**Background**

A toy company wants a small quadcopter camera drone for beginners of about 14 and up. It is sold ready built, with a handset, and looks like a larger camera drone. Buyers fly it over lawns and in big rooms, crash it often, and give up on toys that fly for only three minutes or break on the first day.

**Goals**

- Hover for 0.12 h (about 7 minutes) on one charge, at an average draw of 13 W.
- Still give thrust of at least 1.3 times the weight with the cell half used.
- Weigh 117 g ready to fly, with cell and camera.
- Carry a 720p camera that records to a microSD card. Allow 10 g for it. The owner can take it off without tools.
- Survive a flat drop from 1 m onto a hard floor, down to 0 °C.
- Let the pilot tell tail from nose in the air, also at dusk.

**Constraints**

- Volume: 100,000 a year.
- Factory cost: at most 15 US dollars without handset and charger.
- Size with the rotors turning: within 400 x 400 mm, and 110 mm high.
- Supply: the company's stock lithium-polymer pouch, 3.7 V, 500 mAh, 43 x 25 x 8 mm, 14 g, on a lead with a keyed two-pole plug. Pouches swell with age, so leave room for 1 mm more in thickness. The owner changes it without tools, and it must be shielded from the ground.
- Radio: the licence-free 2.4 GHz band.
- Push-on blade guards will be designed later and sold separately. The drone must offer them a hold.
- Use: dry weather, light wind, short grass or hard floor.

## Design

## What the cell allows

The cell holds 3.7 V x 0.5 Ah = 1.85 Wh. A draw of 13 W for 0.12 h takes 1.56 Wh, so 16% is left. Everything else follows from hovering on 13 W.

I estimate the finished craft at 139 g with its leads, above the 117 g asked. I size for the real weight: 0.139 x 9.81 / 4 = 0.34 N a rotor in hover. A flat drop from 1 m brings 1.4 J, or 0.34 J a foot.

## Large slow rotors, and how to turn them

Ideal hover power falls as the rotor grows. At 155 mm diameter it is √(0.34³ / (2 x 1.2 x 0.0189)) = 0.93 W a rotor, 3.7 W in all. With blade, gear and motor losses I expect about 13 W from the cell.

| Option | Numbers | Result |
|---|---|---|
| 55 mm propellers on the motor shafts | ideal 10.5 W; with the same losses 37 W | cell empty in 0.05 h |
| 155 mm, brushed motors, direct | 5.2 mN m / 0.84 mN m per A = 6.2 A each in hover | close to stall; overheats |
| 155 mm, brushless motors, direct | three-phase drive for each motor | works, but goes against the cost aim |
| 155 mm, brushed coreless motors, 7 : 1 spur gears | 0.83 mN m a motor in hover | chosen |

Rotors of 176 mm would also fit the 400 mm square with the same tip gap. They save 12% of ideal power, but each arm grows by 15 mm on a craft that is already heavy. I stay at 155 mm on a 202 mm square: 47 mm between tips, 357 mm overall.

## Torque, gears and bearings

At full throttle a rotor needs an estimated 8.8 mN m at 4,200 rpm, for 0.57 N of thrust. Through 7 : 1 at 90% the motor must give 8.8 / 6.3 = 1.4 mN m. An 8.5 x 20 mm motor that runs at 42,000 rpm unloaded on 3.7 V gives 0.84 mN m per A, so 1.8 A makes 1.5 mN m before friction.

The gears have module 0.4, with 10 and 70 teeth, at 16 mm centres. The tooth force is only 8.8 / 14 = 0.63 N, or about 0.63 / (2 x 0.4 x 0.25) = 3 MPa at the pinion's tooth roots against 10 MPa or more for PA6 in fatigue, so moulded teeth will do; wear is to be tested. The pinion is 3.5 mm long and the gear 2 mm, so end float never takes them out of full mesh.

Seats moulded into the upper and lower halves of each pod would put the centre distance across a joint. Instead one stiff carrier holds the motor and both bushes. The bushes stand 24.5 mm apart. A side force at the blade roots, about 14 mm above the upper bush, loads that bush 1.6 times.

Thrust goes from the shaft's head through the gear's hub into the lower bush, so it doesn't rely on the press fit. End float is 0.4 mm. A flat on the shaft drives the propeller, and a cross screw retains it.

## A light hull that has to bend

Two shells meet at a seam 47.5 mm above the ground, with the upper halves of arms and pods in one piece with the upper shell. Walls are 0.7 mm. At 1.0 mm the two shells, about 42 g, would gain up to 42 x 0.3 / 0.7 = 18 g.

The shells are an impact grade of polypropylene, chosen to bend in a crash and not crack in the cold, which the drop at 0 °C has to show. Under each pod a cover closes the gearbox and carries a three-legged foot, so one moulding serves all four corners. Each pod has three 2 mm sockets and two 2 mm holes for the guards' pegs.

## Cell, camera and lamps

The camera hangs under the nose and the cell lies behind the centre. Their moments largely cancel: 6 g x 38 mm against 14 g x 13 mm.

The cell lies in a bay moulded into the lower shell, 10 mm high above a closed sliding door. A 3 mm foam pad, squeezed by a third, holds it and leaves room for swelling. The socket hangs on a flying lead, so that it can be plugged in the fingers. The door's latch opens by finger.

The camera slides 2.3 mm forward on three hooks until a spring clip in the belly locks it. Its lowest point is 2.2 mm above the ground.

Each arm has a lamp behind a lens. A lit disc on a stalk, which stands on the canopy's rear slope, marks the tail. It stands 24 mm clear of the nearest rotor's sweep and sets the height of 100 mm.

## Materials and processes at 100,000 a year

| Pieces | Material | Process | What it asks of the shape |
|---|---|---|---|
| Shells, door, camera halves | PP | injection moulding | about 0.6° draft on ribs and bosses, windows at hooks and lips |
| Motor covers | PP | injection moulding, two slides | foot windows square to each other |
| Propellers, two hands | PP | injection moulding | cored hub; a slide for the cross hole |
| Carriers | PP-GF30 | injection moulding | short undrafted band in the motor seat |
| Pinions / gears | PA6 / acetal | injection moulding | thin web and even rim in the gear |
| Rotor shafts | stainless steel 304 | headed, knurled, drilled, ground | one head, one flat |
| Stalk / disc base and cap / lenses | ABS / clear PP / PC | injection moulding | snaps formed without slides |
| Cell pad | foam | die-cut | plain outline |
| Boards | FR4 | etched, soldered | |
| Aerial | copper | cut and bent | one bend |

Motors, bushes, cell, camera module, memory card, switch, connectors and screws are bought.

## Current and wiring

Four motors at 1.8 A and 0.3 A for the rest make 7.5 A, within the battery plug's 9 A. The slide switch carries 0.5 A, so it feeds controller, gyro, radio, lamps and camera, but no motor. Without that feed the motors' gates are pulled down.

A blocked motor would draw 3.7 / 0.55 = 6.7 A through a 2 A plug. The controller must limit each motor to 2 A and stop all four if one stays there. That is a requirement on the firmware.

Motor and lamp leads are wedged into slotted ribs under the deck. The aerial is a wire of about 31 mm below the board, a quarter wave at 2.4 GHz.

## Order of assembly and service

1. Press pinions onto the motors, bushes and motors into the carriers, and gears onto the shafts. Lay each shaft into its cover and lower a carrier over it.
2. With the upper shell on its back, fit stalk, disc and flight board, then pods, leads and lamp boards.
3. Fit lenses, pad and switch board to the lower shell. Plug in its lead, pass the battery socket into the bay, and close the hull with 12 screws.
4. Fit propellers, camera, cell and door.

A propeller comes off with one screw. After that, three cover screws free the shaft with its gear from below. A new motor needs the hull opened, since its plug is on the flight board.

## Check against the brief

| Target | Verdict |
|---|---|
| 400 x 400 x 110 mm | met: 357 x 357 x 100 mm |
| 117 g | missed: about 139 g estimated, before the necks are thickened, and I see no cheap way to lose 22 g. Question to the buyer, to be answered before release: will this weight do with the necks' extra grams, and a draw of 13.3 W or more in hover? |
| 0.12 h at 13 W | time to be tested; draw missed by estimate: 3.6 A x 3.7 V = 13.3 W, which is in the question above, and gives 1.85 / 13.3 = 0.14 h at best |
| Thrust 1.3 times weight at half charge | to be tested; estimate 1.5 |
| 720p camera with microSD, up to 10 g, off without tools | module met; tool-free removal met, by a finger on the clip's tab and a plug pulled by hand; about 6 g estimated; flight with 10 g to be tested |
| 1 m drop, to 0 °C | open, the main risk: thicken the necks first, as below, then test; the camera, 2.2 mm up, will strike the floor, so its hooks have to be worked out for that |
| Stock cell, 1 mm of swelling, shielded, no tools | room met, 10 mm for a 9 mm cell and its pad; shielding met by the closed door, and change by finger latch and plug; sliding the door over a swollen cell to be tested; buyer to confirm that the stock plug is the BT2.0 drawn |
| Tail told from nose | to be tested by day and at dusk, also from below, where the hull hides the disc; failing that, the rear lamps need their own colour |
| 2.4 GHz radio | aerial cut to suit; link to be tested |
| Hard floor, short grass, light wind | floor met, with 2.2 mm under the camera; grass and wind to be tested |
| Hold for guards | places for five pegs a pod met; grip to be tested with the guards |
| 15 dollars | not costed; that, and the moulds' cavities for 100,000 a year, must be worked out before release; brushed motors, one switch a motor, and shared covers and carriers serve it |

The weak spot is the neck where each pod joins its arm, which is open below. I estimate 30 MPa there at only 9 N sideways on a foot, above the 25 MPa or so at which impact PP yields, and strain near yield at the rear necks in the 1 m drop. Walls of 0.7 mm are too thin there. The model that follows still has these necks: before its release the upper shell must be made thicker there, so that they stay below yield with a margin and pass the drop at 0 °C. The low camera will also brush through grass; if it catches, the feet must grow, for which the height limit leaves 10 mm.

design.py (build123d, millimetres) builds the pieces and their assembly, and ends with product, the parts list, where each made piece names the folder of its shop programs. Its other words: bodies: what moves as one, the first standing still; joins: how the copies of a body hold; joints: a tree, each at 0 in the pose drawn; after: joints that move first; holds_by: the pair that keeps a setting, or hand, or load; stops: copies that meet at the end of a range; couples: gears, screws, belts and cables; cables: drawn only; order: each copy with the way it comes from, and how far; show: about six seconds of the product at work; comes_out: pulls right out; limbs: a latch, tab or flap that bends as part of its piece; yearly: how many are made in a year; spec: the ratings, loads, sizes and flows of such a product; drives: what moves each axis; tools: tool points with their payload; balances: it walks, flies, swims or balances; tolerances: datums, sizes and fits that matter, by piece. Part 1 of 2:

FILE: design.py
"""Toy quadcopter with four geared rotors, a lit disc on a stalk and a slide-on camera."""

import math
from functools import cache

from build123d import *


# ---- Layout. An arm's frame has x outward along the arm; a pod's frame is the same, moved out to the rotor axis.
SPACING, PROP_D = 202, 155
ARM = SPACING / math.sqrt(2)
CORNERS = ("rear right", "rear left", "front left", "front right")  # as seen from the nose
ARM_ANGLES = (45, 135, 225, 315)
BLADE_ANGLES = (-43, 222, -29, 42)
SENSES = (1, -1, 1, -1)  # 1: the rotor turns anticlockwise, seen from above
SEAM, BELLY = 47.5, 20.5
WALL, DRAFT, PLAY = 0.7, 0.6, 0.2
SHUT_OFF = 3  # the draft of windows in which steel shuts on steel

# ---- Screws for plastics, 1.4 mm
SCREW_D, PILOT, CLEAR, BOSS, WELL = 1.4, 1.1, 1.6, 2.9, 3
PILOT_DEPTH, BOARD_SCREW_L = 4.9, 4

# ---- Body. A flank's rows are (z, distance of the waist from the centre, half-width of the arm); deck and underside are (radius, z).
UPPER_FLANK = [(SEAM, 50.5, 8.4), (52, 49.2, 7.8), (58, 46.1, 5.8), (62.5, 43, 3.4), (68, 38.3, -0.5)]
LOWER_FLANK = [(18.5, 49.3, -10.3), (27, 49.7, -2.3), (32.5, 49.9, 2.7), (37.3, 50.1, 6), (42, 50.3, 7.9), (SEAM, 50.5, 8.4)]
DECK = [(23, 66.8), (42, 66.5), (67, 65.3), (91, 62.7), (108, 60), (128, 55)]
UNDERSIDE = [(57, BELLY), (62.6, 25.1), (69.2, 29.4), (78.5, 32), (94.5, 34.4), (111, 36.8), (128, 39.2)]
BROW_R = 2.3
CANOPY, CANOPY_AT = (35, 40, 25), (0, 1, 59.5)
# A vent's row is (x, z) of its upper end and (x, z) of its lower end, on an arm's flank.
VENT_W = 1.2
UPPER_VENTS = [((69 + 6.5 * k, z), (71.8 + 6.5 * k, z - 5.2)) for k, z in enumerate((61.5, 59.8, 58.4, 57.3, 56.6))]
LOWER_VENTS = [((72 + 3.6 * k, 39.7), (73.3 + 3.6 * k, z)) for k, z in enumerate((32.5, 33.3, 34, 35, 35.4, 35.8))]
CREASE, CREASE_H = (68, 31, 38.3), 0.4  # the ridge ahead of the lower vents: x, lower and upper z
ARM_SCREWS = [(108, -6.2), (108, 6.2)]
HULL_SCREW, HULL_JOINT, SEAT_T = 62, 58, 1.2  # the lower shell's towers meet short bosses under the deck
TONGUE_ANGLES, TONGUE_H, TONGUE_W = (-14, 14), 2, 1.6
BELLY_VENT, BELLY_VENT_PITCH = (20, 3.5), 5
GRILLES = [(-33, -4.5, 9), (33, -4.5, 9), (-27, 40.5, 1), (27, 40.5, 1), (-38, -29, 4), (28, -37, 3), (-25, -42, 2), (25, -42, 1)]  # (x, y of the first slot, slots)
BELLY_VENTS = [(x, y + BELLY_VENT_PITCH * k) for x, y, count in GRILLES for k in range(count)]
BELLY_RIB_TOP, KEEL_X, SPRUE_Y, SPRUE_D = 28, 3.8, -11, 2.2
FORK_X, FORK_Z, COMB_Y, COMB_Z = 103, 55.5, 4.6, 59.5  # slotted ribs that the leads are wedged into

# ---- Pods and feet
POD_R, POD_TOP, POD_FLAT = 20.8, 55.5, 12.2
COLLAR_R, COLLAR_TOP, COLLAR_HOLE = 9.2, 65, 8.8
CUP_FLOOR, TUBE_SEAT, TUBE_PLAY = 64, 62.2, 0.3  # the collar's hole is a cup, whose floor holds the top of the bearing tube
CRUSH_R, CRUSH_BITE = 0.4, 0.02  # three ribs in that seat take up the play
HUMP = [(SEAM, 7.5, 47), (64.5, 5.6, 21.5)]  # (z, half-width, reach toward the body)
HUMP_LOBE, HUMP_RIDGE = (-12.8, 5.3, 3.8), (-19.7, 1.2, 7, 0.6)  # (x, y, diameter); (x, width, length, height)
BOWL = [(POD_R, SEAM), (20.4, 42), (19.3, 37), (17.4, 33)]
BOWL_FLOOR, BOWL_HOLE = [(9.4, 32.3), (3.8, 28)], 5
FLOOR_VENTS = [(9.8, angle) for angle in (-120, -72, -24, 24, 72, 120)], 5.5  # (radius, angle) of each, diameter
BULGE = [(31.4, 7.3), (SEAM, 8.1)]
LEG_ANGLES = (-77, 0, 77)
GUARD_R, GUARD_HOLE, GUARD_DEPTH = 12.6, 2, 2.3
COVER_SCREW_R, COVER_NOTCH = 18.2, 41
COVER_SEAT, COVER_SCREW_L, COVER_TONGUES = SEAM - 2.8, 6, (-125, 125)
CAGE_TOP, CAGE_FOOT, CAGE_SPAN = (13.8, 16.5), (14.5, 16.2), 172  # inner and outer radius; degrees
CAGE_FLARE = (3.2, 15)  # how far, and from how far down, the side legs widen toward the pod
WINDOW_W, WINDOW_Z, WINDOW_R = 15.3, (3.2, 32.1), 3.3
WINDOW_START, WINDOW_OFFSET = 10.3, 0.8
WINDOW_ANGLES = [angle / 2 for angle in LEG_ANGLES[::2]]
TOE_R, TOE_H = 17.6, 2.4

# ---- Rotor drive, 7 : 1
MODULE, PINION_TEETH, GEAR_TEETH, SHIFT, BACKLASH = 0.4, 10, 70, 0.3, 0.06
RATIO = GEAR_TEETH / PINION_TEETH
CENTRES = MODULE * (PINION_TEETH + GEAR_TEETH) / 2
GEAR_Z, GEAR_WEB, GEAR_RIM_R, GEAR_HUB_D, THRUST_D = (34.7, 36.7), 0.8, 12.5, 4.6, 3.8
GEAR_HOLES = (8, 5, 8)  # pitch radius, count, diameter
PINION_Z, PINION_BORE = (34, 37.5), 0.96
MOTOR_D, MOTOR_L, MOTOR_SHAFT, MOTOR_FACE, MOTOR_LEADS = 8.5, 20, 1, 38.8, 1.8
BUSH_BORE, BUSH_D, BUSH_L = 2, 4, 2
BUSH_Z = (37.7, 62.2)
END_FLOAT, MOTOR_GRIP, BUSH_GRIP, LAND = 0.4, 0.05, 0.03, 2.9  # the motor's seat is MOTOR_GRIP tight, and has no draft over LAND
MOTOR_SEAT, MOTOR_SEAT_BAND = MOTOR_D - MOTOR_GRIP, (-0.05, 0.036)
SHAFT_D, KNURL_D, KNURL_Z, KNURL_BITE, SHAFT_TOP = 1.96, 2.08, (33, 37), 0.05, 71.3
SHAFT_HEAD_D, SHAFT_Z = 3.4, (25.8, 27)
FLAT_Y, FLAT_Z = 0.68, 67  # the shaft's flat, which drives the propeller and lines up its cross screw
TUBE_D, TUBE_BORE, CARRIER_WALL, SPIDER_W, SPIDER_T = 5.5, 3.6, 0.8, 2.8, 1.2
ARCH_X, ARCH_R = -6.9, 3  # the carrier's web backs both press seats down to their ends, and is arched between them

# ---- Propeller. Rows are (radius, y of leading edge, y of trailing edge, z of each, camber, thickness).
HUB_D, HUB_CORE, HUB_Z = 7, 2.4, (BUSH_Z[1] + BUSH_L + END_FLOAT / 2, 79.6)
HUB_RELIEF, HUB_FLOOR = 0.5, 0.9  # the gate lies behind the thrust ring; the shaft's end stops on the floor
CROSS_Z, CROSS_SCREW_D, CROSS_SCREW_L, CROSS_PILOT, CROSS_SEAT = 69.3, 1.2, 6, 0.95, 2.9
EDGE_T = 0.7
BLADE = [(2, 2.1, -2.1, 78.5, 76.3, 0.2, 1.3), (5, 4.8, -7.5, 79, 73.2, 0.7, 1.1), (9, 7.4, -11.8, 79.3, 72, 1.1, 1), (15, 8.8, -13.3, 79.6, 72.1, 1.3, 0.9),
         (28, 9.2, -12.2, 80.5, 73.7, 1.3, 0.75), (45, 9.5, -10.3, 81.8, 75.8, 1.2, 0.7), (62, 9.6, -8.7, 83.1, 77.8, 1.1, 0.7), (79.5, 9.6, -7, 84.5, 80, 1, 0.7)]
TIP = [(PROP_D / 2 - back, y) for back, y in ((6, -8.5), (2.8, -6.8), (1.2, -3.8), (0.4, 2.8), (0.4, 7.5), (2, 11))]

# ---- Disc and stalk
STALK_Y, STALK_D, STALK_Z, STALK_SLIT = 33.5, 8.6, (63.5, 88.6), 1.4
DISC_R, DISC_TOP, DISC_EDGE = 20, 99.6, 2.8
DISC_WALL, DISC_SEAM, STALK_FLOOR = WALL, 92.3, 1
DISC_BEAD, DISC_TAB, DISC_CATCH = 0.45, 3.5, DISC_SEAM + 1.2
DISC_TAB_R = DISC_R - DISC_WALL - DISC_BEAD - 0.1
DIAMOND, DIAMOND_H, DIAMOND_FIELD = 2.4, 0.4, 11.6
BEACON_D, BEACON_Z, BEACON_PEG, LAMP_T = 18, 91.2, 6.5, 0.6
PLUG_WAY = ((1.9, 5.5), (-2.4, 2.4))  # a window beside the screw at each end of the stalk, which the beacon's plug passes

# ---- Arm lamps
LAMP_BOARD, LAMP_AT, LAMP_Z, LAMP_HOLES = (20, 6.4), 83.5, 56.5, (-4, 8)
LAMP_PADS = [(-8.3, -1.3), (-8.3, 1.3)]  # plus, return
BEACON_PADS = [(0.85, -3.3), (-0.85, -3.3)]  # plus, return
LENS_X, LENS_W, LENS_T, LENS_CATCH, BARB = (80, 92), 3.2, 1.1, 40.2, 0.5

# ---- Cell, bay and door
CELL, CELL_Y, CELL_STOP = (25, 43, 8), 13.1, 35.1
BAY_W, BAY_Y, BAY_TOP = 26, (-9, 42.6), 30.35  # for cells up to 25.8 x 44 x 9
PAD, PAD_R, PAD_Y = (28.6, 10, 3), 1, 0  # over the cell's front, so that its rear end lies deep while the door comes over it
FLOOR = BELLY + WALL
DOOR_W, DOOR_Y, DOOR_T, DOOR_PLAY = 30.4, (-9.7, 44), 0.8, 0.15
DOOR_Z = (BELLY - DOOR_PLAY - DOOR_T, BELLY - DOOR_PLAY)
RAIL_X, RAIL_Z, RAIL_LIP, LIPS = DOOR_W / 2 + PLAY, DOOR_Z[0] - DOOR_PLAY - WALL, 1.5, [(-7, 2), (10, 19), (27, 42)]
LATCH_W, LATCH_T, LATCH_Y, LATCH_CATCH = 22, 1.3, (35, 52.5), 47.6
LATCH_BARB, BARB_W, LATCH_BEND, LATCH_SPARE = 1.5, 12, 7.5, 0.3
LATCH_BAR = (8, 2.4)  # length and thickness of the bar that the latch roots in, and that the thumb pushes on
POWER_AT, POWER_SOCKET, POWER_GRIP = (5, 39.2), (6.4, 4.4, 7), 4.5
POWER_HOLE = (9.5, 5, 4)  # in the bay's roof, for the flying lead to slide through: x, length, width

# ---- Flight board, hung under the canopy with its parts facing down
BOARD, BOARD_T, BOARD_Z, BOARD_HOLE = 42, 0.8, 69.5, 18
# A connector is (length, depth, height, poles, pitch, height of its plug's flange). Pin 1 lies toward -x.
MOTOR_SOCKET, PORT_SOCKET = (5.9, 4.5, 6, 2, 2, 2), (7.9, 4.5, 6, 3, 2, 2)  # JST PH
LAMP_SOCKET, LINK_SOCKET = (4.3, 3.2, 4.2, 2, 1.25, 1.5), (6.8, 3.2, 4.2, 4, 1.25, 1.5)  # Molex PicoBlade
CELL_SOCKET = (*POWER_SOCKET, 2, 2, POWER_GRIP)  # BT2.0
SIGNS = [(-1, 1), (1, 1), (1, -1), (-1, -1)]  # the board's corner toward each arm
MOTOR_SOCKETS = [(11.5 * i, 17.4 * j, 0) for i, j in SIGNS]
LAMP_SOCKETS = [(18 * i, 11.5 * j, 90) for i, j in SIGNS] + [(-18, 4.5, 90)]
LINK_AT = (0, -18.2, 0)
POWER_PADS = [(2.2, 17.6), (-2.2, 17.6)]  # plus, minus
AERIAL_PAD, AERIAL_D, AERIAL_HOLE = (19, 0), 0.6, 0.7
AERIAL_RISE, AERIAL_BEND, AERIAL_RUN = 10, 2, 19  # a quarter wave at 2.4 GHz
POWER_LEAD, MOTOR_LEAD, THIN_LEAD = 1.3, 0.8, 0.6
PLUG_GRIP = 0.04  # of a plug or card in its socket

# ---- Switch board, whose switch and camera port stand out through the belly
SWITCH_BOARD, SWITCH_AT, SWITCH_Z, SWITCH_HOLE = (27, 9), (31, -16), FLOOR + 2, 11.5
SWITCH_FLOOR = SWITCH_Z + BOARD_T - BOARD_SCREW_L - 0.6  # the bottom of its screws' pilots
PORT_X, SWITCH_X = -4.9, 4.8
SWITCH, SWITCH_PITCH, KNOB, KNOB_H, SWITCH_THROW = (8.5, 3.7, 3.5), 2.5, 1.5, 3, 2  # SS12D00
LINK_PADS = [(2 + 1.8 * k, 3.2) for k in range(4)]  # fused, switched, shutter, ground
LEAD_OUT = -26

# ---- Camera. Rows are (z, half-width, half-length) of an oval.
CAMERA_Y, CAMERA_SEAM, CAMERA_WALL = -38.3, 12.3, 0.75
CAMERA_TOP = BELLY - DOOR_PLAY
CAMERA_UPPER = [(CAMERA_SEAM, 17, 23.4), (16.8, 16.6, 22.9), (CAMERA_TOP, 15.5, 21.5)]
CAMERA_LOWER = [(CAMERA_SEAM, 17, 23.4), (8.8, 15.7, 22.3), (5.6, 12.7, 20), (3.3, 8.9, 17.2)]
NOSE_Y, NOSE_R, NOSE_DEPTH, EYE_D = -59.3, 10.1, 6.5, 7.8
CHEEK_SLOT = (10.3, -51.9, 17.2)
CAMERA_BOARD, CAMERA_SCREWS = (20, 32, 1), [(-4.2, -49), (4.2, -33.5)]
CAMERA_SEAT = CAMERA_SEAM - CAMERA_BOARD[2] - 0.8
CARD, CARD_Y = (11, 15, 1), -21  # microSD
HOOKS, HOOK_W, HOOK_T, HOOK_REACH = [(-7.5, -43), (7.5, -43), (0, -22)], 4, 1.2, 2.2
HOOK_Z = (FLOOR + DOOR_PLAY, FLOOR + DOOR_PLAY + 1)
CLIP_X, CLIP_Y, CLIP_T, CLIP_GAP = (-19, -8.5), (-31.5, -10), 1.8, 1  # 3 N on its tab frees the camera
CLIP_BARB, CLIP_TAB = (-11, -27, 1.25), (-25.5, 7, 5)  # (x, y, height above the belly); (x, length, depth)

LOW = (Align.CENTER, Align.CENTER, Align.MIN)
UP, DOWN = [0, 0, 1], [0, 0, -1]
ARMS = [Rot(0, 0, angle) for angle in ARM_ANGLES]
PODS = [arm * Pos(ARM, 0, 0) for arm in ARMS]
FLIP = Rot(180, 0, 0)
BOARD_PLACE = Pos(0, 0, BOARD_Z) * Rot(0, 180, 0)
SWITCH_PLACE = Pos(*SWITCH_AT, SWITCH_Z + BOARD_T) * FLIP
BOARD_SCREWS = [(i * BOARD_HOLE, j * BOARD_HOLE) for i, j in SIGNS]
SWITCH_SCREWS = [(SWITCH_AT[0] + way * SWITCH_HOLE, SWITCH_AT[1]) for way in (-1, 1)]
DISC_TABS = [Rot(0, 0, angle) for angle in (-30, 90, 210)]
WINDOWS = [Rot(0, 0, 45 * way) * Pos(0, -way * WINDOW_OFFSET) for way in (-1, 1)]  # square to each other, for the mould's two slides


# ---------------------------------------------------------------- Moulded features

def polar(r, angle):
    return r * math.cos(math.radians(angle)), r * math.sin(math.radians(angle))


def between(rows, at, column=1):
    """The value in a column of a table, at a value of its first column."""
    a, b = next((a, b) for a, b in zip(rows, rows[1:]) if a[0] <= at <= b[0])
    return a[column] + (b[column] - a[column]) * (at - a[0]) / (b[0] - a[0])


def rod(d, start, end):
    """A plain cylinder between two heights."""
    with BuildPart() as part:
        with Locations((0, 0, min(start, end))):
            Cylinder(d / 2, abs(end - start), align=LOW)
    return part.part


def pin(d, start, end, draft=DRAFT):
    """A boss or a cored hole: d across at the height start, and wider by the draft toward the height end."""
    with BuildPart(Plane((0, 0, start), z_dir=(0, 0, end - start))) as part:
        Cone(d / 2, d / 2 + math.tan(math.radians(draft)) * abs(end - start), abs(end - start), align=LOW)
    return part.part


def slab(x, y, z):
    """A plain block between pairs of coordinates."""
    with BuildPart() as part:
        with Locations((min(x), min(y), min(z))):
            Box(abs(x[1] - x[0]), abs(y[1] - y[0]), abs(z[1] - z[0]), align=Align.MIN)
    return part.part


def rib(x, y, start, end, corner=0, draft=DRAFT):
    """A rib or a pocket: x by y at the height start, and wider by the draft toward the height end."""
    with BuildPart() as part:
        for z, more in ((start, 0), (end, math.tan(math.radians(draft)) * abs(end - start))):
            with BuildSketch(Plane.XY.offset(z)):
                with Locations((sum(x) / 2, sum(y) / 2)):
                    sizes = abs(x[1] - x[0]) + 2 * more, abs(y[1] - y[0]) + 2 * more
                    RectangleRounded(*sizes, corner + more) if corner else Rectangle(*sizes)
        loft(ruled=True)
    return part.part


def about(middle, size):
    return middle - size / 2, middle + size / 2


def turned(*points):
    """A solid of revolution about z from its (radius, z) corners."""
    with BuildPart() as part:
        with BuildSketch(Plane.XZ):
            with BuildLine():
                Polyline(*points, close=True)
            make_face()
        revolve(axis=Axis.Z)
    return part.part


def tongue(wall_x, lean):
    """The tip of a rib that stands above the seam, inside the other half's wall at wall_x, and lines the halves up."""
    with BuildPart() as part:
        for z, back, thick in ((SEAM, 0.1, WALL), (SEAM + TONGUE_H, 0.1 + lean, WALL - 0.05)):
            with BuildSketch(Plane.XY.offset(z)):
                with Locations((wall_x - TONGUE_W, 0)):
                    Rectangle(TONGUE_W - back, thick, align=(Align.MIN, Align.CENTER))
        loft(ruled=True)
    return part.part


def at_all(places, *shapes):
    return [place * shape for place in places for shape in shapes]


def spots(points):
    return [Pos(*point) for point in points]


def pod_ring(r, angles=LEG_ANGLES):
    return spots(polar(r, angle) for angle in angles)


# ---------------------------------------------------------------- The skin; inset gives the same shape so much further in

def flank_arc(waist, half):
    """Centre and radius of the arc that runs from one arm through the waist to the next."""
    centre = (waist - half) / (1 - math.sqrt(0.5))
    return centre, centre - waist


def arm_half_width(rows, x, z):
    centre, radius = flank_arc(between(rows, z, 1), between(rows, z, 2))
    return centre / math.sqrt(2) - math.sqrt(radius**2 - (x - centre / math.sqrt(2)) ** 2)


def flanks(rows, inset):
    """The four hollows between the arms."""
    with BuildPart() as hollow:
        for k, (z, *sizes) in enumerate(rows):
            (z0, *below), (z1, *above) = rows[max(k - 1, 0)], rows[min(k + 1, len(rows) - 1)]
            centre, radius = flank_arc(*(size - inset * math.hypot(1, (b - a) / (z1 - z0)) for size, a, b in zip(sizes, below, above)))
            with BuildSketch(Plane.XY.offset(z)):
                with BuildLine():
                    arc = CenterArc((centre, 0), radius, 110, 140)
                    Polyline(arc @ 1, (2 * ARM, (arc @ 1).Y), (2 * ARM, (arc @ 0).Y), arc @ 0)
                make_face()
        loft()
    return at_all([Rot(0, 0, 90 * k) for k in range(4)], hollow.part)


def pod_dome(inset):
    """A pod's upper half with its collar, and the hump over the motor with a lobe for each of two of the blade guard's pegs."""
    r, top, collar, crown = POD_R - inset, POD_TOP - inset, COLLAR_R - inset, COLLAR_TOP - inset
    with BuildPart() as hump:
        (z0, _, far), (z1, _, near) = HUMP
        ramp = (far - near) / (z1 - z0)
        for (z, half, reach), drop in zip(HUMP, (0, inset)):
            with BuildSketch(Plane.XY.offset(z - drop)):
                RectangleRounded(reach - inset * math.hypot(1, ramp) + drop * ramp, 2 * (half - inset), 3.5 - inset, align=(Align.MAX, Align.CENTER))
        loft(ruled=True)
        fillet(hump.edges().group_by(Axis.Z)[-1], 1.5 - inset)
    with BuildPart() as pod:
        with BuildSketch(Plane.XZ) as half:
            with BuildLine():
                Spline((r, SEAM), (r - 2.9 + 0.3 * inset, top - 2.4 + 0.3 * inset), (POD_FLAT, top), tangents=((-0.05, 1), (-1, 0.03)))
                Polyline((POD_FLAT, top), (collar + 0.2, top), (collar, crown), (0, crown), (0, SEAM), (r, SEAM))
            make_face()
            fillet(half.vertices().group_by(Axis.Y)[-1].sort_by(Axis.X)[-1], 1.2 - inset)
        revolve(axis=Axis.Z)
        add(hump.part)
        x, y, d = HUMP_LOBE
        add([Pos(x, way * y) * pin(d - 2 * inset, z1 - inset, SEAM) for way in (-1, 1)])
    return pod.part


def canopy(inset):
    with BuildPart() as dome:
        Sphere(1, arc_size1=8, align=None)
        scale(by=tuple(size - inset for size in CANOPY), about=(0, 0, 0))
    return Pos(CANOPY_AT) * dome.part


@cache
def upper_form(inset):
    line = [(r, z - inset) for r, z in DECK]
    (end, top), lean = line[-1], math.tan(math.radians(DRAFT))
    with BuildPart() as form:
        with BuildSketch(Plane.XZ.rotated((0, 0, ARM_ANGLES[0]))):
            with BuildLine():
                Spline(*line, tangents=((1, 0), (1, -0.27)))
                Polyline(line[-1], (end + lean * (top - SEAM), SEAM), (0, SEAM), (0, line[0][1]), line[0])
            make_face()
            if inset:  # the wall that closes the arm's end beside the pod
                split(bisect_by=Plane((end - inset, top, 0), z_dir=(1, lean, 0)), keep=Keep.BOTTOM)
        revolve(axis=Axis.Z)
        add(flanks(UPPER_FLANK, inset), mode=Mode.SUBTRACT)
        fillet([edge for edge in form.edges() if edge.length > ARM and edge.center().Z > SEAM + 5], BROW_R - inset)
        add(canopy(inset))
        add(at_all(PODS, pod_dome(inset)))
    return form.part


@cache
def lower_form(inset):
    line = [(UNDERSIDE[0][0] - 0.35 * inset, BELLY + inset)]
    for (r0, z0), (r, z), (r1, z1) in zip(UNDERSIDE, UNDERSIDE[1:], UNDERSIDE[2:] + UNDERSIDE[-1:]):
        lean = math.atan2(z1 - z0, r1 - r0)
        line.append((r - inset * math.sin(lean), z + inset * math.cos(lean)))
    with BuildPart() as form:
        with BuildSketch(Plane.XZ):
            with BuildLine():
                Spline(*line)
                Polyline(line[-1], (line[-1][0], SEAM), (0, SEAM), (0, BELLY + inset), line[0])
            make_face()
        revolve(axis=Axis.Z)
        add(flanks(LOWER_FLANK, inset), mode=Mode.SUBTRACT)
    return form.part


@cache
def bowl_form(inset):
    """A pod's lower half, with the bulge round the pinion."""
    side = [(r - 1.04 * inset, z) for r, z in BOWL[:-1]] + [(BOWL[-1][0] - 0.65 * inset, BOWL[-1][1] + inset)]
    floor = [(r - 0.3 * inset, z + inset) for r, z in BOWL_FLOOR]
    (z0, r0), (z1, r1) = BULGE
    with BuildPart() as bulge:
        with Locations((-CENTRES, 0, z0 + 1.1 * inset)):
            Cone(r0 - 1.05 * inset, r1 - inset, z1 - z0 - 1.1 * inset, align=LOW)
        fillet(bulge.edges().sort_by(Axis.Z)[0], 2.5 - inset)
    with BuildPart() as bowl:
        with BuildSketch(Plane.XZ):
            with BuildLine():
                Spline(*side)
                Polyline(side[-1], *floor, (0, floor[-1][1]), (0, SEAM), side[0])
            make_face()
        revolve(axis=Axis.Z)
        add(bulge.part)
    return bowl.part


@cache
def camera_form(side, inset):
    """The camera's upper (side 1) or lower (side -1) half: an oval body and a round nose."""
    rows = CAMERA_UPPER if side > 0 else CAMERA_LOWER
    with BuildPart() as nose:
        with BuildSketch(Plane.XY.offset(CAMERA_SEAM)):
            with Locations((0, NOSE_Y)):
                Ellipse(NOSE_R - inset, NOSE_DEPTH - inset)
            split(bisect_by=Plane.YZ)
        revolve(axis=Axis((0, 0, CAMERA_SEAM), (0, -side, 0)), revolution_arc=180)
    with BuildPart() as form:
        for k, (z, *sizes) in enumerate(rows):
            (z0, *before), (z1, *after) = rows[max(k - 1, 0)], rows[min(k + 1, len(rows) - 1)]
            drop = inset * (k == len(rows) - 1)
            leans = [abs((b - a) / (z1 - z0)) for a, b in zip(before, after)]
            with BuildSketch(Plane.XY.offset(z - side * drop)):
                with Locations((0, CAMERA_Y)):
                    Ellipse(*[size - inset * math.hypot(1, lean) + drop * lean for size, lean in zip(sizes, leans)][::-1], rotation=90)
        loft()
        add(nose.part)
    return form.part


# ---------------------------------------------------------------- Shells

def arm_screw_pads(d, start, end):
    """Bosses at an arm's screws that run out into its walls."""
    return [rib(about(x, d), (y - math.copysign(d / 2, y), y + math.copysign(8, y)), start, end, d / 2 - 0.1) for x, y in ARM_SCREWS]


def flank_vents(rows, shut, open_end, depth):
    """A raked slot in each flank of an arm. It is cut along z, from its end shut on past its open_end by depth."""
    vents = []
    for way in (-1, 1):
        outer, inner = (Vector(x, way * arm_half_width(rows, x, z)) for x, z in (shut, open_end))
        vents.append(Plane(inner, x_dir=outer - inner, z_dir=(0, 0, 1)).location * rib((0, (outer - inner).length + 2), about(0, VENT_W), shut[1], open_end[1] + depth))
    return vents


def upper_openings():
    """Vents, cups and sockets that open to the outside of the upper shell."""
    vents = [vent for top, bottom in UPPER_VENTS for vent in flank_vents(UPPER_FLANK, bottom, top, 4)]
    x, y, _ = HUMP_LOBE
    pod = [Pos(x, way * y) * pin(GUARD_HOLE, HUMP[1][0] - WALL - 0.1, COLLAR_TOP + 1) for way in (-1, 1)]
    pod += [pin(COLLAR_HOLE, CUP_FLOOR, COLLAR_TOP + 1), *at_all(pod_ring(GUARD_R), pin(GUARD_HOLE, POD_TOP - GUARD_DEPTH, POD_TOP + 1))]
    with BuildPart() as socket:  # takes the stalk; the key enters its slit
        add(pin(STALK_D + 0.1, STALK_Z[0], STALK_Z[1]))
        add(rib(about(0, STALK_SLIT - 0.3), (-STALK_D, -STALK_D / 2 + 0.8), STALK_Z[0] + 2.5, STALK_Z[0]), mode=Mode.SUBTRACT)
    return at_all(ARMS, *vents) + at_all(PODS, *pod) + [Pos(0, STALK_Y) * socket.part]


def socket_window():
    """Lets the beacon's plug out of the stalk's socket, through its floor and side."""
    return Pos(0, STALK_Y) * rib(*PLUG_WAY, STALK_Z[0] + 5, STALK_Z[0] - STALK_FLOOR - 0.1, draft=SHUT_OFF)


def tube_seat():
    """The hole for the top of the bearing tube, with its crush ribs."""
    with BuildPart() as seat:
        add(bore(TUBE_D + TUBE_PLAY, TUBE_SEAT, CUP_FLOOR, 0.15))
        with PolarLocations(TUBE_D / 2 - CRUSH_BITE + CRUSH_R, 3, start_angle=60):
            add(turned((0, TUBE_SEAT), (0.05, TUBE_SEAT), (CRUSH_R, TUBE_SEAT + 0.8), (CRUSH_R, CUP_FLOOR), (0, CUP_FLOOR)), mode=Mode.SUBTRACT)
    return seat.part


def screw_boss(body, start, end):
    """A boss whose pilot runs all the way to the skin, so that nothing thick stands behind it."""
    with BuildPart() as boss:
        add(body)
        add(rod(PILOT, start, end), mode=Mode.SUBTRACT)
    return boss.part


def lead_rib(x, half, z, slots):
    """A rib across the arm, under the deck. slots: (y, diameter) for each pair of leads that is wedged into it."""
    top = DECK[0][1] + 1
    with BuildPart() as part:
        add(rib(about(x, WALL), (-half, half), z, top))
        add([rib(about(x, 3), about(y, 2 * d - 0.1), z + 3.5, z, draft=3) for y, d in slots], mode=Mode.SUBTRACT)
    return part.part


def upper_bosses():
    top = DECK[0][1] + 1
    pod = at_all(pod_ring(GUARD_R), pin(GUARD_HOLE + 2 * WALL, POD_TOP - GUARD_DEPTH - WALL, top))
    pad = rib((-BOSS / 2, POD_R + 2 - COVER_SCREW_R), about(0, BOSS), SEAM, POD_TOP, BOSS / 2 - 0.1)
    pod += at_all([Rot(0, 0, angle) * Pos(COVER_SCREW_R, 0) for angle in LEG_ANGLES], screw_boss(pad, SEAM, POD_TOP))
    pod += [Pos(-CENTRES, 0) * pin(1.5, MOTOR_FACE + MOTOR_L + PLAY, top)]  # keeps the motor down, and its pinion in mesh
    pod += [pin(COLLAR_HOLE + 2 * WALL, CUP_FLOOR - WALL, top), pin(TUBE_D + TUBE_PLAY + 2 * WALL, TUBE_SEAT, top)]
    screw, peg = (LAMP_AT + x for x in LAMP_HOLES)  # the lamp board shuts the motor's leads in, under the deck
    with BuildPart() as arm:
        add([*arm_screw_pads(BOSS, SEAM, top), Pos(HULL_SCREW, 0) * pin(BOSS, HULL_JOINT, top), Pos(screw, 0) * pin(BOSS, LAMP_Z, top)])
        add([Pos(peg, 0) * pin(CLEAR - PLAY, LAMP_Z - LAMP_T - 0.6, top), rib(about(peg, WALL), about(0, 3), LAMP_Z, top)])
        add([lead_rib(HULL_SCREW, COMB_Y + 2, COMB_Z, [(COMB_Y, MOTOR_LEAD), (-COMB_Y, THIN_LEAD)]), lead_rib(FORK_X, 2.2, FORK_Z, [(0, MOTOR_LEAD)])])
        add(at_all(spots(ARM_SCREWS), rod(PILOT, SEAM, top)), mode=Mode.SUBTRACT)
        add([Pos(x, 0) * rod(PILOT, SEAM, between(DECK, x) - WALL - 0.1) for x in (HULL_SCREW, screw)], mode=Mode.SUBTRACT)
    middle = at_all(spots(BOARD_SCREWS), screw_boss(pin(BOSS, BOARD_Z, STALK_Z[1]), BOARD_Z, STALK_Z[1])) + [Pos(0, STALK_Y) * pin(STALK_D + 0.1 + 2 * WALL, STALK_Z[0] - STALK_FLOOR, STALK_Z[1])]
    return at_all(PODS, *pod) + at_all(ARMS, *arm.solids()) + middle


def upper_skin():
    """The outside, with the ridge on each hump."""
    x, width, length, high = HUMP_RIDGE
    with BuildPart() as skin:
        add(upper_form(0))
        add(at_all(PODS, rib(about(x, width), about(0, length), HUMP[1][0] + high, HUMP[1][0] - 0.2, 0.5, draft=20)))
    return skin.part


def upper_room():
    with BuildPart() as room:
        add(upper_form(WALL))
        add(upper_bosses(), mode=Mode.SUBTRACT)
    return room.part


def upper_holes():
    """The seats of the bearing tubes and the hole for the stalk's screw, which are cored from inside."""
    return [*at_all(PODS, tube_seat()), Pos(0, STALK_Y) * rod(CLEAR, STALK_Z[0] - STALK_FLOOR - 0.1, STALK_Z[0] + 0.01)]


def make_upper_shell():
    with BuildPart() as shell:
        add(upper_skin())
        add(upper_room(), mode=Mode.SUBTRACT)
        add(upper_openings(), mode=Mode.SUBTRACT)
        add([*upper_holes(), socket_window()], mode=Mode.SUBTRACT)
    return shell.part


def bay(more=0):
    """The room for the cell and its connector, open below; more gives the outside of its walls."""
    draw = PLAY / 2 - more
    return rib(about(0, BAY_W - 2 * draw), (BAY_Y[0] + draw, BAY_Y[1] - draw), BAY_TOP + more, BELLY, 0.5 + more)


def lens_block(x, top):
    """The slot for a lens, or the catch at one of its ends; their sides lean alike."""
    sides = rib((0, ARM), about(0, LENS_W - 0.3), LENS_CATCH + 0.1, BELLY + 6, draft=SHUT_OFF)
    return rib(x, about(0, 2 * LENS_W), top, BELLY + 6) & sides


def lower_vents():
    return at_all(ARMS, *(vent for top, bottom in LOWER_VENTS for vent in flank_vents(LOWER_FLANK, top, bottom, -6)))


def lower_openings():
    """Screw wells, lens slots and the bay, which open to the outside of the lower shell."""
    wells = [*at_all(spots(ARM_SCREWS), pin(WELL, SEAM - SEAT_T, BELLY - 1)), Pos(HULL_SCREW, 0) * pin(WELL, HULL_JOINT - SEAT_T, BELLY - 1)]
    return at_all(ARMS, *wells, lens_block(LENS_X, LENS_CATCH + 0.1)) + [bay()]


def pod_clearances():
    return at_all(PODS, bowl_form(-PLAY))


def flank_places():
    """Frames on the seam whose x runs square through the wall, which lies at x = 0."""
    centre, radius = flank_arc(*UPPER_FLANK[0][1:])
    return [Rot(0, 0, 90 * k) * Pos(centre, 0) * Rot(0, 0, angle) * Pos(-radius, 0) for k in range(4) for angle in TONGUE_ANGLES]


def creases():
    """The ridge ahead of each row of lower vents. It runs out into the flank at its upper end."""
    x, *heights = CREASE
    with BuildPart() as ridge:
        for z, proud, width in zip(heights, (CREASE_H, 0.05), (0.7, 1)):
            with BuildSketch(Plane.XY.offset(z)):
                with Locations(Pos(x, arm_half_width(LOWER_FLANK, x, z) - WALL / 2) * Rot(0, 0, -20)):
                    Rectangle(width, WALL / 2 + proud, align=(Align.CENTER, Align.MIN))
        loft(ruled=True)
        mirror(about=Plane.XZ)
    return at_all(ARMS, *ridge.solids())


def lip_windows():
    """The steel that forms the top of each of the door's lips comes down through the floor."""
    return [slab((way * (RAIL_X - RAIL_LIP), way * RAIL_X), y, (RAIL_Z + WALL, FLOOR + 0.1)) for way in (-1, 1) for y in LIPS]


def pad_notches():
    """In the top of the bay's side walls: the pad is bowed, and its ends spring into them."""
    return [rib((way * (BAY_W / 2 - PLAY), way * (PAD[0] / 2 + PLAY)), about(PAD_Y, PAD[1] + PLAY), BAY_TOP - PAD[2], BAY_TOP + WALL + 0.1, draft=SHUT_OFF) for way in (-1, 1)]


def belly_ribs():
    """Tie the bay to all four flanks. The two keels pass between the camera's hooks."""
    flank, front, side = LOWER_FLANK[-1][1] + 2, BAY_Y[0] - WALL / 2, (BAY_W + WALL) / 2
    ribs = [rib((-flank, flank), about(front, WALL), BELLY_RIB_TOP, BELLY)]
    for way in (-1, 1):
        ribs += [rib(about(way * KEEL_X, WALL), (-flank, front), BELLY_RIB_TOP - 2, BELLY), rib(about(way * side, WALL), (BAY_Y[1] - 2, flank), BELLY_RIB_TOP, BELLY)]
    return ribs + [rib(about(x, WALL), (y, front), SWITCH_Z - PLAY, BELLY) for x, y in SWITCH_SCREWS]


def clip_outline(more=0):
    """The tongue in the belly that locks the camera, with the paddle that carries its tab out beside the camera."""
    (outer, inner), (tip, root), (tab, length, _) = CLIP_X, CLIP_Y, CLIP_TAB
    with BuildSketch() as outline:
        Polygon((inner + more, root), (outer - more, root), (outer - more, tip + length + 4 + more), (tab - more, tip + length + more), (tab - more, tip - more), (inner + more, tip - more), align=None)
    return outline.sketch


def make_lower_shell():
    with BuildPart() as room:
        add(lower_form(WALL))
        inside = at_all(ARMS, *arm_screw_pads(WELL + 2 * WALL + 0.2, SEAM, BELLY))
        inside += at_all(ARMS, *(lens_block((x, x + way * WALL), LENS_CATCH) for x, way in zip(LENS_X, (-1, 1))))
        inside += at_all(flank_places(), rib((-WALL - TONGUE_W, 1), about(0, WALL), SEAM, BELLY))
        inside += at_all(ARMS, Pos(HULL_SCREW, 0) * pin(WELL + 2 * WALL, HULL_JOINT, BELLY))
        add([*inside, bay(WALL), *belly_ribs()], mode=Mode.SUBTRACT)
    with BuildPart() as shell:
        add(lower_form(0))
        add(creases())
        add(room.part, mode=Mode.SUBTRACT)
        add(at_all(ARMS, Pos(HULL_SCREW, 0) * pin(WELL + 2 * WALL, HULL_JOINT, SEAM)))
        add(pod_clearances(), mode=Mode.SUBTRACT)
        add(lower_vents() + lower_openings(), mode=Mode.SUBTRACT)
        add(at_all(flank_places(), tongue(-WALL, 0.7)))
        add(rib((-7, POWER_AT[0] + 0.4), about(CELL_STOP + WALL / 2, WALL), BELLY, BAY_TOP))  # stops the cell; its connector lies flat in the slot behind
        for way in (-1, 1):  # the door's rails, its stops and the lips that it lies on
            add(rib((way * RAIL_X, way * (RAIL_X + 0.8)), (DOOR_Y[0] - 0.8, DOOR_Y[1]), RAIL_Z, BELLY, draft=0.5))
            add(slab((way * (RAIL_X - 5), way * (RAIL_X + 0.4)), (DOOR_Y[0] - 0.8, DOOR_Y[0]), (RAIL_Z, BELLY)))
            add([slab((way * (RAIL_X - RAIL_LIP), way * (RAIL_X + 0.4)), y, (RAIL_Z, RAIL_Z + WALL)) for y in LIPS])
        add(Pos(0, SPRUE_Y) * pin(SPRUE_D, BELLY - CLIP_TAB[2], BELLY))  # feeds the middle of the belly, at its cross rib
        add(at_all(spots(SWITCH_SCREWS), pin(BOSS, SWITCH_Z, BELLY), pin(BOSS, SWITCH_FLOOR - WALL, BELLY)))
        holes = at_all(ARMS, *at_all(spots(ARM_SCREWS), rod(CLEAR, SEAM - SEAT_T - 0.1, SEAM)), Pos(HULL_SCREW, 0) * rod(CLEAR, HULL_JOINT - SEAT_T - 0.1, HULL_JOINT))
        add([*holes, *at_all(spots(SWITCH_SCREWS), rod(PILOT, SWITCH_FLOOR, SWITCH_Z)), *lip_windows(), *pad_notches()], mode=Mode.SUBTRACT)
        with BuildSketch(Plane.XY.offset(BAY_TOP)):  # air for the cell, and a keyhole: the socket passes its window, and the leads snap through its neck
            with Locations((0, CELL_Y + 7)), GridLocations(8.2, 0, 3, 1):
                RectangleRounded(6, 24, 2)
            x, length, width = POWER_HOLE
            with Locations((0, POWER_AT[1])):
                Rectangle(POWER_SOCKET[0] + 2 * PLAY, POWER_SOCKET[1] + 2 * PLAY)
                Rectangle(x, POWER_LEAD - PLAY, align=(Align.MIN, Align.CENTER))
            with Locations((x, POWER_AT[1])):
                RectangleRounded(length, width, 1)
        extrude(amount=WALL, mode=Mode.SUBTRACT)
        with BuildSketch(Plane.XY.offset(BELLY)):  # the slots for the camera's hooks, air, the door's catch, the switch and the port, and the gap round the clip
            with Locations(*((x, y - 0.1) for x, y in HOOKS)):
                Rectangle(HOOK_W + 2 * PLAY, HOOK_T + HOOK_REACH + 2 * PLAY, align=(Align.CENTER, Align.MIN))
            with Locations(*BELLY_VENTS):
                SlotOverall(*BELLY_VENT)
            with Locations((0, LATCH_CATCH)):
                Rectangle(BARB_W + 1, LATCH_CATCH - BAY_Y[1] - WALL - 0.1, align=(Align.CENTER, Align.MAX))
            for x, size in ((PORT_X, PORT_SOCKET), (SWITCH_X, SWITCH)):
                with Locations((SWITCH_AT[0] + x, SWITCH_AT[1])):
                    Rectangle(size[0] + 2 * PLAY, size[1] + 2 * PLAY)
            add(clip_outline(CLIP_GAP))
        extrude(amount=WALL, mode=Mode.SUBTRACT)
        with BuildSketch(Plane.XY.offset(BELLY)):  # the clip, rooted in the bay's front wall, with a window for the camera's barb
            add(clip_outline())
            with Locations((sum(CLIP_X) / 2, CLIP_Y[1])):
                Rectangle(CLIP_X[1] - CLIP_X[0], BAY_Y[0] - WALL / 2 - CLIP_Y[1], align=(Align.CENTER, Align.MIN))
            with Locations((CLIP_BARB[0], CLIP_BARB[1] + LATCH_SPARE)):
                Rectangle(3, 3, align=(Align.CENTER, Align.MAX), mode=Mode.SUBTRACT)
        extrude(amount=CLIP_T)
        x, length, depth = CLIP_TAB
        add(rib((x + 0.1, x + 1.5), (CLIP_Y[0] + 0.1, CLIP_Y[0] + length - 0.1), BELLY - depth, BELLY, 0.6))  # pushed up, it frees the camera
    return shell.part


def cover_wells():
    """Screw wells, open to the side where the bowl draws in."""
    foot = BOWL[-1][1] - 1
    notch = rib((COVER_SCREW_R - WELL / 2 - 0.05, POD_R + 3), about(0, WELL + 0.1), COVER_NOTCH, foot, WELL / 2, draft=1)
    return at_all([Rot(0, 0, angle) for angle in LEG_ANGLES], Pos(COVER_SCREW_R, 0) * pin(WELL, COVER_SEAT, COVER_NOTCH), notch)


def cage_window():
    """The opening between two legs, along x."""
    with BuildPart() as window:
        with BuildSketch(Plane.YZ.offset(WINDOW_START)) as outline:
            with Locations((0, WINDOW_Z[0])):
                Rectangle(WINDOW_W, WINDOW_Z[1] - WINDOW_Z[0], align=(Align.CENTER, Align.MIN))
            fillet(outline.vertices().group_by(Axis.Y)[0], WINDOW_R)
            fillet(outline.vertices().group_by(Axis.Y)[-1], WINDOW_R - 0.3)
        extrude(amount=2 * POD_R, taper=-DRAFT)
    return window.part


def make_motor_cover():
    top = BOWL[-1][1] + 0.3
    with BuildPart() as toe:  # the sole swells between the legs
        with BuildSketch():
            with BuildLine():
                root = sum(CAGE_FOOT) / 2
                a, b = polar(root, 28), polar(root, -28)
                ThreePointArc(a, (TOE_R, 0), b)
                ThreePointArc(b, (root, 0), a)
            make_face()
        extrude(amount=TOE_H)
    with BuildPart() as cage:
        with BuildSketch(Plane.XZ):
            with BuildLine():
                Polyline((CAGE_FOOT[0], 0), (CAGE_FOOT[1], 0), (CAGE_TOP[1], top), (CAGE_TOP[0], top), close=True)
            make_face()
        revolve(axis=Axis.Z)
        with BuildSketch(Plane.XZ):  # open toward the body, with rounded heels
            end = root * math.cos(math.radians(CAGE_SPAN / 2))
            with BuildLine():
                Polyline((end + 4.4, 0), (POD_R, 0), (POD_R, top), (end - CAGE_FLARE[0], top), (end - 0.1, top - CAGE_FLARE[1]), (end + 0.4, 4))
                RadiusArc((end + 0.4, 4), (end + 4.4, 0), -4.1)
            make_face()
        extrude(amount=POD_R, both=True, mode=Mode.INTERSECT)
        add(at_all(WINDOWS, cage_window()), mode=Mode.SUBTRACT)
        add(at_all([Rot(0, 0, angle) for angle in WINDOW_ANGLES], toe.part))
    tongues = [Rot(0, 0, angle) for angle in COVER_TONGUES]
    with BuildPart() as room:
        add(bowl_form(WALL))
        column = SPIDER_W + PLAY + 2 * WALL
        add(at_all([Rot(0, 0, angle) for angle in LEG_ANGLES], rib((COVER_SCREW_R - column / 2, POD_R + 4), about(0, column), SEAM, BOWL_FLOOR[0][1], column / 2 - 0.1, draft=1)), mode=Mode.SUBTRACT)
        add(at_all(tongues, rib((POD_R - WALL - TONGUE_W, POD_R), about(0, WALL), SEAM, BOWL_FLOOR[0][1])), mode=Mode.SUBTRACT)
    with BuildPart() as cover:
        add(bowl_form(0))
        add(cage.part)
        add(room.part, mode=Mode.SUBTRACT)
        add(at_all(tongues, tongue(POD_R - WALL, 0.5)))
        add([*cover_wells(), spider(PLAY / 2)], mode=Mode.SUBTRACT)
        add(at_all(spots(polar(*place) for place in FLOOR_VENTS[0]), rod(FLOOR_VENTS[1], SHAFT_Z[0], GEAR_Z[0])), mode=Mode.SUBTRACT)
        add([rod(BOWL_HOLE, SHAFT_Z[0], GEAR_Z[0]), *at_all(pod_ring(COVER_SCREW_R), pin(CLEAR, COVER_SEAT - 0.1, SEAM))], mode=Mode.SUBTRACT)
    return cover.part


def make_lamp_lens():
    """A strip under the arm, with a barbed leg at each end; in the arm's frame."""
    x0, x1 = LENS_X[0] - 1.2, LENS_X[1] + 1.2
    skin = lambda x: between(UNDERSIDE, x) - 0.02
    with BuildPart() as lens:
        with BuildSketch(Plane.XZ):
            Polygon((x0, skin(x0) - LENS_T), (x1, skin(x1) - LENS_T), (x1, skin(x1)), (x0, skin(x0)), align=None)
            for end, way in zip(LENS_X, (1, -1)):
                x, z = end + way * 0.1, LENS_CATCH + PLAY
                corners = [(x, skin(x) - 0.5), (x + way * LENS_T, skin(x) - 0.5), (x + way * LENS_T, z + 1.8), (x + way * 0.3, z + 1.8), (end - way * BARB, z + 0.3), (end - way * BARB, z), (x, z)]
                Polygon(*corners[::way], align=None)
        extrude(amount=LENS_W / 2, both=True)
    return lens.part


# ---------------------------------------------------------------- Rotor drive, in the pod's frame

def toothed(teeth, shift):
    """The outline of an involute spur gear, 20 degrees, with a tooth on +x."""
    pitch, angle = MODULE * teeth / 2, math.radians(20)
    base, root, tip = pitch * math.cos(angle), pitch + MODULE * (shift - 1.25), pitch + MODULE * (shift + 0.9)
    involute = lambda a: math.tan(a) - a
    half = lambda r: math.degrees((MODULE * (math.pi / 2 + 2 * shift * math.tan(angle)) - BACKLASH) / (2 * pitch) + involute(angle) - involute(math.acos(min(base / r, 1))))
    start = max(base, root)
    radii = (start, (start + tip) / 2, tip)
    with BuildSketch() as outline:
        with BuildLine():
            for k in range(teeth):
                at = 360 * k / teeth
                for way in (-1, 1):
                    ThreePointArc(*(polar(r, at + way * half(r)) for r in radii))
                    if start > root:
                        Line(polar(root, at + way * half(start)), polar(start, at + way * half(start)))
                Line(polar(tip, at - half(tip)), polar(tip, at + half(tip)))
                Line(polar(root, at + half(start)), polar(root, at + 360 / teeth - half(start)))
        make_face()
    return outline.sketch


def make_main_gear():
    """Grips the shaft on its knurl only, where the hub is thick; the long sleeve below is clear, and stops on the shaft's head."""
    middle, top = sum(GEAR_Z) / 2, BUSH_Z[0] - END_FLOAT / 2
    with BuildPart() as gear:
        with BuildSketch(Plane.XY.offset(GEAR_Z[0])):
            add(toothed(GEAR_TEETH, -SHIFT))
        extrude(amount=GEAR_Z[1] - GEAR_Z[0])
        add([pin(2 * GEAR_RIM_R, middle + way * GEAR_WEB / 2, middle + way * 2) for way in (-1, 1)], mode=Mode.SUBTRACT)
        add([pin(THRUST_D, end, middle) for end in (SHAFT_Z[1], top)])
        add([pin(GEAR_HUB_D, end, middle) for end in (KNURL_Z[0], GEAR_Z[1])])
        with Locations((0, 0, middle)), PolarLocations(*GEAR_HOLES[:2]):
            Cylinder(GEAR_HOLES[2] / 2, 3, mode=Mode.SUBTRACT)
        add([bore(KNURL_D - KNURL_BITE, SHAFT_Z[1], top, 0.3), pin(KNURL_D + 0.02, KNURL_Z[0], SHAFT_Z[1])], mode=Mode.SUBTRACT)
    return gear.part


def bore(d, mouth, end, lead=0.3):
    """A round seat with a lead-in at its mouth."""
    way = math.copysign(1, end - mouth)
    return turned((0, mouth), (d / 2 + lead, mouth), (d / 2, mouth + way * lead), (d / 2, end), (0, end))


def make_pinion():
    with BuildPart() as pinion:
        with BuildSketch(Plane.XY.offset(PINION_Z[0])):
            add(toothed(PINION_TEETH, SHIFT))
        extrude(amount=PINION_Z[1] - PINION_Z[0])
        add(bore(PINION_BORE, PINION_Z[1], PINION_Z[0], 0.2), mode=Mode.SUBTRACT)
    return pinion.part


def shaft_profile(journal):
    (z0, z1), head = SHAFT_Z, SHAFT_HEAD_D / 2
    return [(0, z0), (head - 0.5, z0), (head, z0 + 0.5), (head, z1), (KNURL_D / 2, z1), (KNURL_D / 2, KNURL_Z[1]), (journal / 2, KNURL_Z[1] + 0.2),
            (journal / 2, SHAFT_TOP - 0.3), (journal / 2 - 0.3, SHAFT_TOP), (0, SHAFT_TOP)]


def make_rotor_shaft():
    with BuildPart() as shaft:
        add(turned(*shaft_profile(SHAFT_D)))
        with Locations((0, 0, CROSS_Z)):
            Cylinder((CROSS_SCREW_D + 0.05) / 2, 4, rotation=(90, 0, 0), mode=Mode.SUBTRACT)
        add(slab(about(0, KNURL_D), (FLAT_Y, KNURL_D), (FLAT_Z, SHAFT_TOP)), mode=Mode.SUBTRACT)
    return shaft.part


def make_bush():
    with BuildPart() as bush:
        Cylinder(BUSH_D / 2, BUSH_L, align=LOW)
        Hole(BUSH_BORE / 2)
    return bush.part


def spider(play=0):
    """The carrier's three arms. Their ends lie in the cover's columns, and the cover's screws clamp them to the upper shell."""
    with BuildPart() as arms:
        with BuildSketch(Plane.XY.offset(SEAM - SPIDER_T)):
            for angle in LEG_ANGLES:
                SlotCenterPoint(polar(COVER_SCREW_R / 2, angle), polar(COVER_SCREW_R, angle), SPIDER_W + 2 * play)
        extrude(amount=SPIDER_T)
    return arms.part

def make_carrier():
    """Glass-filled polypropylene takes up no water and grows little in the motor's heat, so its seats stay tight. The upper shell holds the top of its tube."""
    plate, ends = SEAM - SPIDER_T, (BUSH_Z[0] + 0.2, BUSH_Z[1] + BUSH_L - 0.2)
    floor = MOTOR_FACE - CARRIER_WALL
    with BuildPart() as carrier:
        add(spider())
        add([pin(TUBE_D + 0.1, ends[0], SEAM), rod(TUBE_D, ends[1], TUBE_SEAT), pin(TUBE_D, TUBE_SEAT, SEAM)])
        chamfer(carrier.edges().sort_by(Axis.Z)[-1], 0.2)
        add(Pos(-CENTRES, 0) * pin(MOTOR_SEAT + 2 * CARRIER_WALL, floor, SEAM))
        add([slab((-CENTRES, 0), about(0, SPIDER_W), (plate, SEAM)), rib((-CENTRES, 0), about(0, CARRIER_WALL), floor, plate)])
        with Locations((ARCH_X, 0, floor)):
            Cylinder(ARCH_R, SPIDER_W, rotation=(90, 0, 0), mode=Mode.SUBTRACT)
        add([pin(TUBE_BORE - 0.15, SEAM, end) for end in ends], mode=Mode.SUBTRACT)
        add([bore(BUSH_D - BUSH_GRIP, ends[0], BUSH_Z[0] + BUSH_L, 0.2), bore(BUSH_D - BUSH_GRIP, ends[1], BUSH_Z[1], 0.15)], mode=Mode.SUBTRACT)
        add(at_all([Pos(-CENTRES, 0)], bore(MOTOR_SEAT, SEAM, MOTOR_FACE), pin(MOTOR_SEAT, MOTOR_FACE + LAND, SEAM), rod(6.4, floor, MOTOR_FACE)), mode=Mode.SUBTRACT)
        add(at_all(pod_ring(COVER_SCREW_R), rod(CLEAR, plate, SEAM)), mode=Mode.SUBTRACT)
    return carrier.part


def make_motor_can():
    with BuildPart() as can:
        add(rod(MOTOR_D, MOTOR_FACE, MOTOR_FACE + MOTOR_L))
        chamfer(can.edges().filter_by(GeomType.CIRCLE), 0.3)
        add(rod(MOTOR_SHAFT + 0.04, MOTOR_FACE, MOTOR_FACE + MOTOR_L - 2), mode=Mode.SUBTRACT)
    return can.part


def make_motor_rotor():
    with BuildPart() as rotor:
        add(rod(MOTOR_SHAFT, PINION_Z[0], MOTOR_FACE + MOTOR_L - 2.1))
    return rotor.part


def blade_points(r, lead, trail, z_lead, z_trail, camber, thick):
    """Leading edge, crown and trailing edge of a section's mean line, and its half-thickness along z at the edges and the crown."""
    steep = math.hypot(1, (z_lead - z_trail) / (lead - trail))
    line = [Vector(r, lead, z_lead), Vector(r, (lead + trail) / 2, (z_lead + z_trail) / 2 + camber), Vector(r, trail, z_trail)]
    return line, [Vector(0, 0, steep * t / 2) for t in (EDGE_T, thick, EDGE_T)]


def arch(points):
    """The parabola from the first point through the second to the third."""
    a, crown, b = points
    return Bezier(a, 2 * crown - (a + b) / 2, b)


def blade_rows(count=24):
    """The blade's rows at even steps, on smooth curves through the listed ones."""
    rates = [[(v - u) / (b[0] - a[0]) for u, v in zip(a, b)] for a, b in zip(BLADE, BLADE[1:])]
    slopes = [rates[0], *([2 * p * q / (p + q) if p * q > 0 else 0 for p, q in zip(a, b)] for a, b in zip(rates, rates[1:])), rates[-1]]
    rows = []
    for step in range(count):
        r = BLADE[0][0] + (BLADE[-1][0] - BLADE[0][0]) * step / (count - 1)
        k = max(k for k, row in enumerate(BLADE[:-1]) if row[0] <= r)
        span = BLADE[k + 1][0] - BLADE[k][0]
        t = (r - BLADE[k][0]) / span
        rows.append([a + (b - a) * t * t * (3 - 2 * t) + span * t * (1 - t) * (p * (1 - t) - q * t) for a, b, p, q in zip(BLADE[k], BLADE[k + 1], slopes[k], slopes[k + 1])])
    return rows


def blade():
    with BuildPart() as part:
        sections = []
        for row in blade_rows():
            line, halves = blade_points(*row)
            with BuildLine(mode=Mode.PRIVATE) as section:
                back = arch(p + h for p, h in zip(line, halves))
                face = arch(p - h for p, h in zip(line, halves))
                Line(back @ 0, face @ 0)
                Line(back @ 1, face @ 1)
            sections.append(Face(section.wire()))
        loft(sections)
        with BuildSketch():  # the raked tip
            with BuildLine():
                Spline(*TIP)
                Polyline(TIP[-1], (PROP_D, TIP[-1][1]), (PROP_D, 2 * TIP[0][1]), TIP[0])
            make_face()
        extrude(amount=2 * HUB_Z[1], dir=(0, 0, 1), mode=Mode.SUBTRACT)
    return part.part


def cross_hole():
    """The pilot for the screw through hub and shaft, with a seat for its head on +y."""
    with BuildPart() as hole:
        with Locations(Plane((0, CROSS_SEAT, CROSS_Z), z_dir=(0, 1, 0))):
            Cylinder(CROSS_PILOT / 2, HUB_D + 0.5, align=(Align.CENTER, Align.CENTER, Align.MAX))
            Cylinder(1.3, 2, align=LOW)
    return hole.part


@cache
def make_propeller_ccw():
    """The flat and the floor of its bore bring the pilot onto the shaft's cross hole."""
    with BuildPart() as seat:
        add(bore(BUSH_BORE, HUB_Z[0], SHAFT_TOP))
        with BuildSketch(Plane.YZ):
            flat, foot = FLAT_Y + (BUSH_BORE - SHAFT_D) / 2, FLAT_Z + PLAY
            Polygon((BUSH_BORE / 2 + 0.1, foot), (BUSH_BORE / 2 + 0.1, SHAFT_TOP), (flat, SHAFT_TOP), (flat, foot + 0.7), align=None)
        extrude(amount=BUSH_BORE, both=True, mode=Mode.SUBTRACT)
    with BuildPart() as propeller:
        add(pin(HUB_D - 0.3, HUB_Z[0] + HUB_RELIEF, HUB_Z[1]))
        fillet(propeller.edges().sort_by(Axis.Z)[-1], 1.2)
        add(pin(THRUST_D, HUB_Z[0], HUB_Z[0] + HUB_RELIEF))
        with PolarLocations(0, 2):
            add(blade())
        add([seat.part, pin(HUB_CORE, SHAFT_TOP + HUB_FLOOR, HUB_Z[1]), cross_hole()], mode=Mode.SUBTRACT)
    return propeller.part


def make_propeller_cw():
    with BuildPart() as propeller:
        add(make_propeller_ccw())
        mirror(about=Plane.XZ, mode=Mode.REPLACE)
    return propeller.part


# ---------------------------------------------------------------- Stalk and disc, about the stalk's axis

def make_stalk():
    """A tube round a screw boss, with a slit that the beacon's leads are laid in through; both ends are alike."""
    middle = sum(STALK_Z) / 2
    with BuildPart() as stalk:
        add(pin(STALK_D - 0.1, STALK_Z[1], middle))
        add(pin(STALK_D - 2.2, middle, STALK_Z[1]), mode=Mode.SUBTRACT)
        add([pin(BOSS, STALK_Z[1], middle), rib(about(0, 0.9), (0, STALK_D / 2 - 0.5), STALK_Z[1], middle)])
        add([rib(about(0, STALK_SLIT), (-STALK_D, -BOSS + 0.3), middle, STALK_Z[1]), rod(PILOT, STALK_Z[1] - PILOT_DEPTH - 0.6, STALK_Z[1])], mode=Mode.SUBTRACT)
        mirror(about=Plane.XY.offset(middle))
    return stalk.part


def disc_notches():
    """In front of each tab: the steel under its barb comes up here, and a nail presses it in to free the cap."""
    return at_all(DISC_TABS, rib((DISC_TAB_R, DISC_R + 1), about(0, DISC_TAB + 1.6), DISC_CATCH, STALK_Z[1] - 1, draft=SHUT_OFF))


def make_disc_base():
    """Three barbed tabs snap behind the bead in the cap."""
    z, r = STALK_Z[1], DISC_TAB_R
    root = r - math.tan(math.radians(SHUT_OFF)) * (DISC_CATCH - z - 0.9)
    with BuildPart() as tab:
        with BuildSketch(Plane.XZ):
            Polygon((root - DISC_WALL - 0.1, z + 0.6), (root, z + 0.9), (r, DISC_CATCH), (r + DISC_BEAD, DISC_CATCH), (r + DISC_BEAD, DISC_CATCH + 0.3), (r - 0.1, DISC_CATCH + 1.2), (r - DISC_WALL, DISC_CATCH + 1.2), align=None)
        extrude(amount=DISC_TAB / 2, both=True)
    with BuildPart() as base:
        add(pin(2 * DISC_R - 0.1, z, DISC_SEAM))
        fillet(base.edges().sort_by(Axis.Z)[0], DISC_EDGE)
        with BuildPart(mode=Mode.SUBTRACT) as room:
            add(pin(2 * (DISC_R - DISC_WALL) - 0.2, z + DISC_WALL + 0.05, DISC_SEAM))
            fillet(room.edges().sort_by(Axis.Z)[0], DISC_EDGE - DISC_WALL + 0.2)
        add(disc_notches(), mode=Mode.SUBTRACT)
        add(at_all(DISC_TABS, tab.part))
        add([rod(BOSS + 0.2, z, BEACON_Z), Pos(0, BEACON_PEG) * rod(2.2, z, BEACON_Z), Pos(0, BEACON_PEG) * rod(CLEAR - PLAY, z, BEACON_Z + LAMP_T + 0.4)])
        with BuildPart():  # the socket for the stalk, with a key for its slit
            add(rod(STALK_D + 2 * DISC_WALL + 0.2, z - 1, z))
            add(rod(STALK_D + 0.1, z - 1, z), mode=Mode.SUBTRACT)
            add(slab(about(0, STALK_SLIT - 0.2), (-STALK_D / 2 - 0.4, -STALK_D / 2 + 0.8), (z - 1, z)))
        add([rod(CLEAR, z, BEACON_Z), slab(*PLUG_WAY, (z - 1, BEACON_Z))], mode=Mode.SUBTRACT)
    return base.part
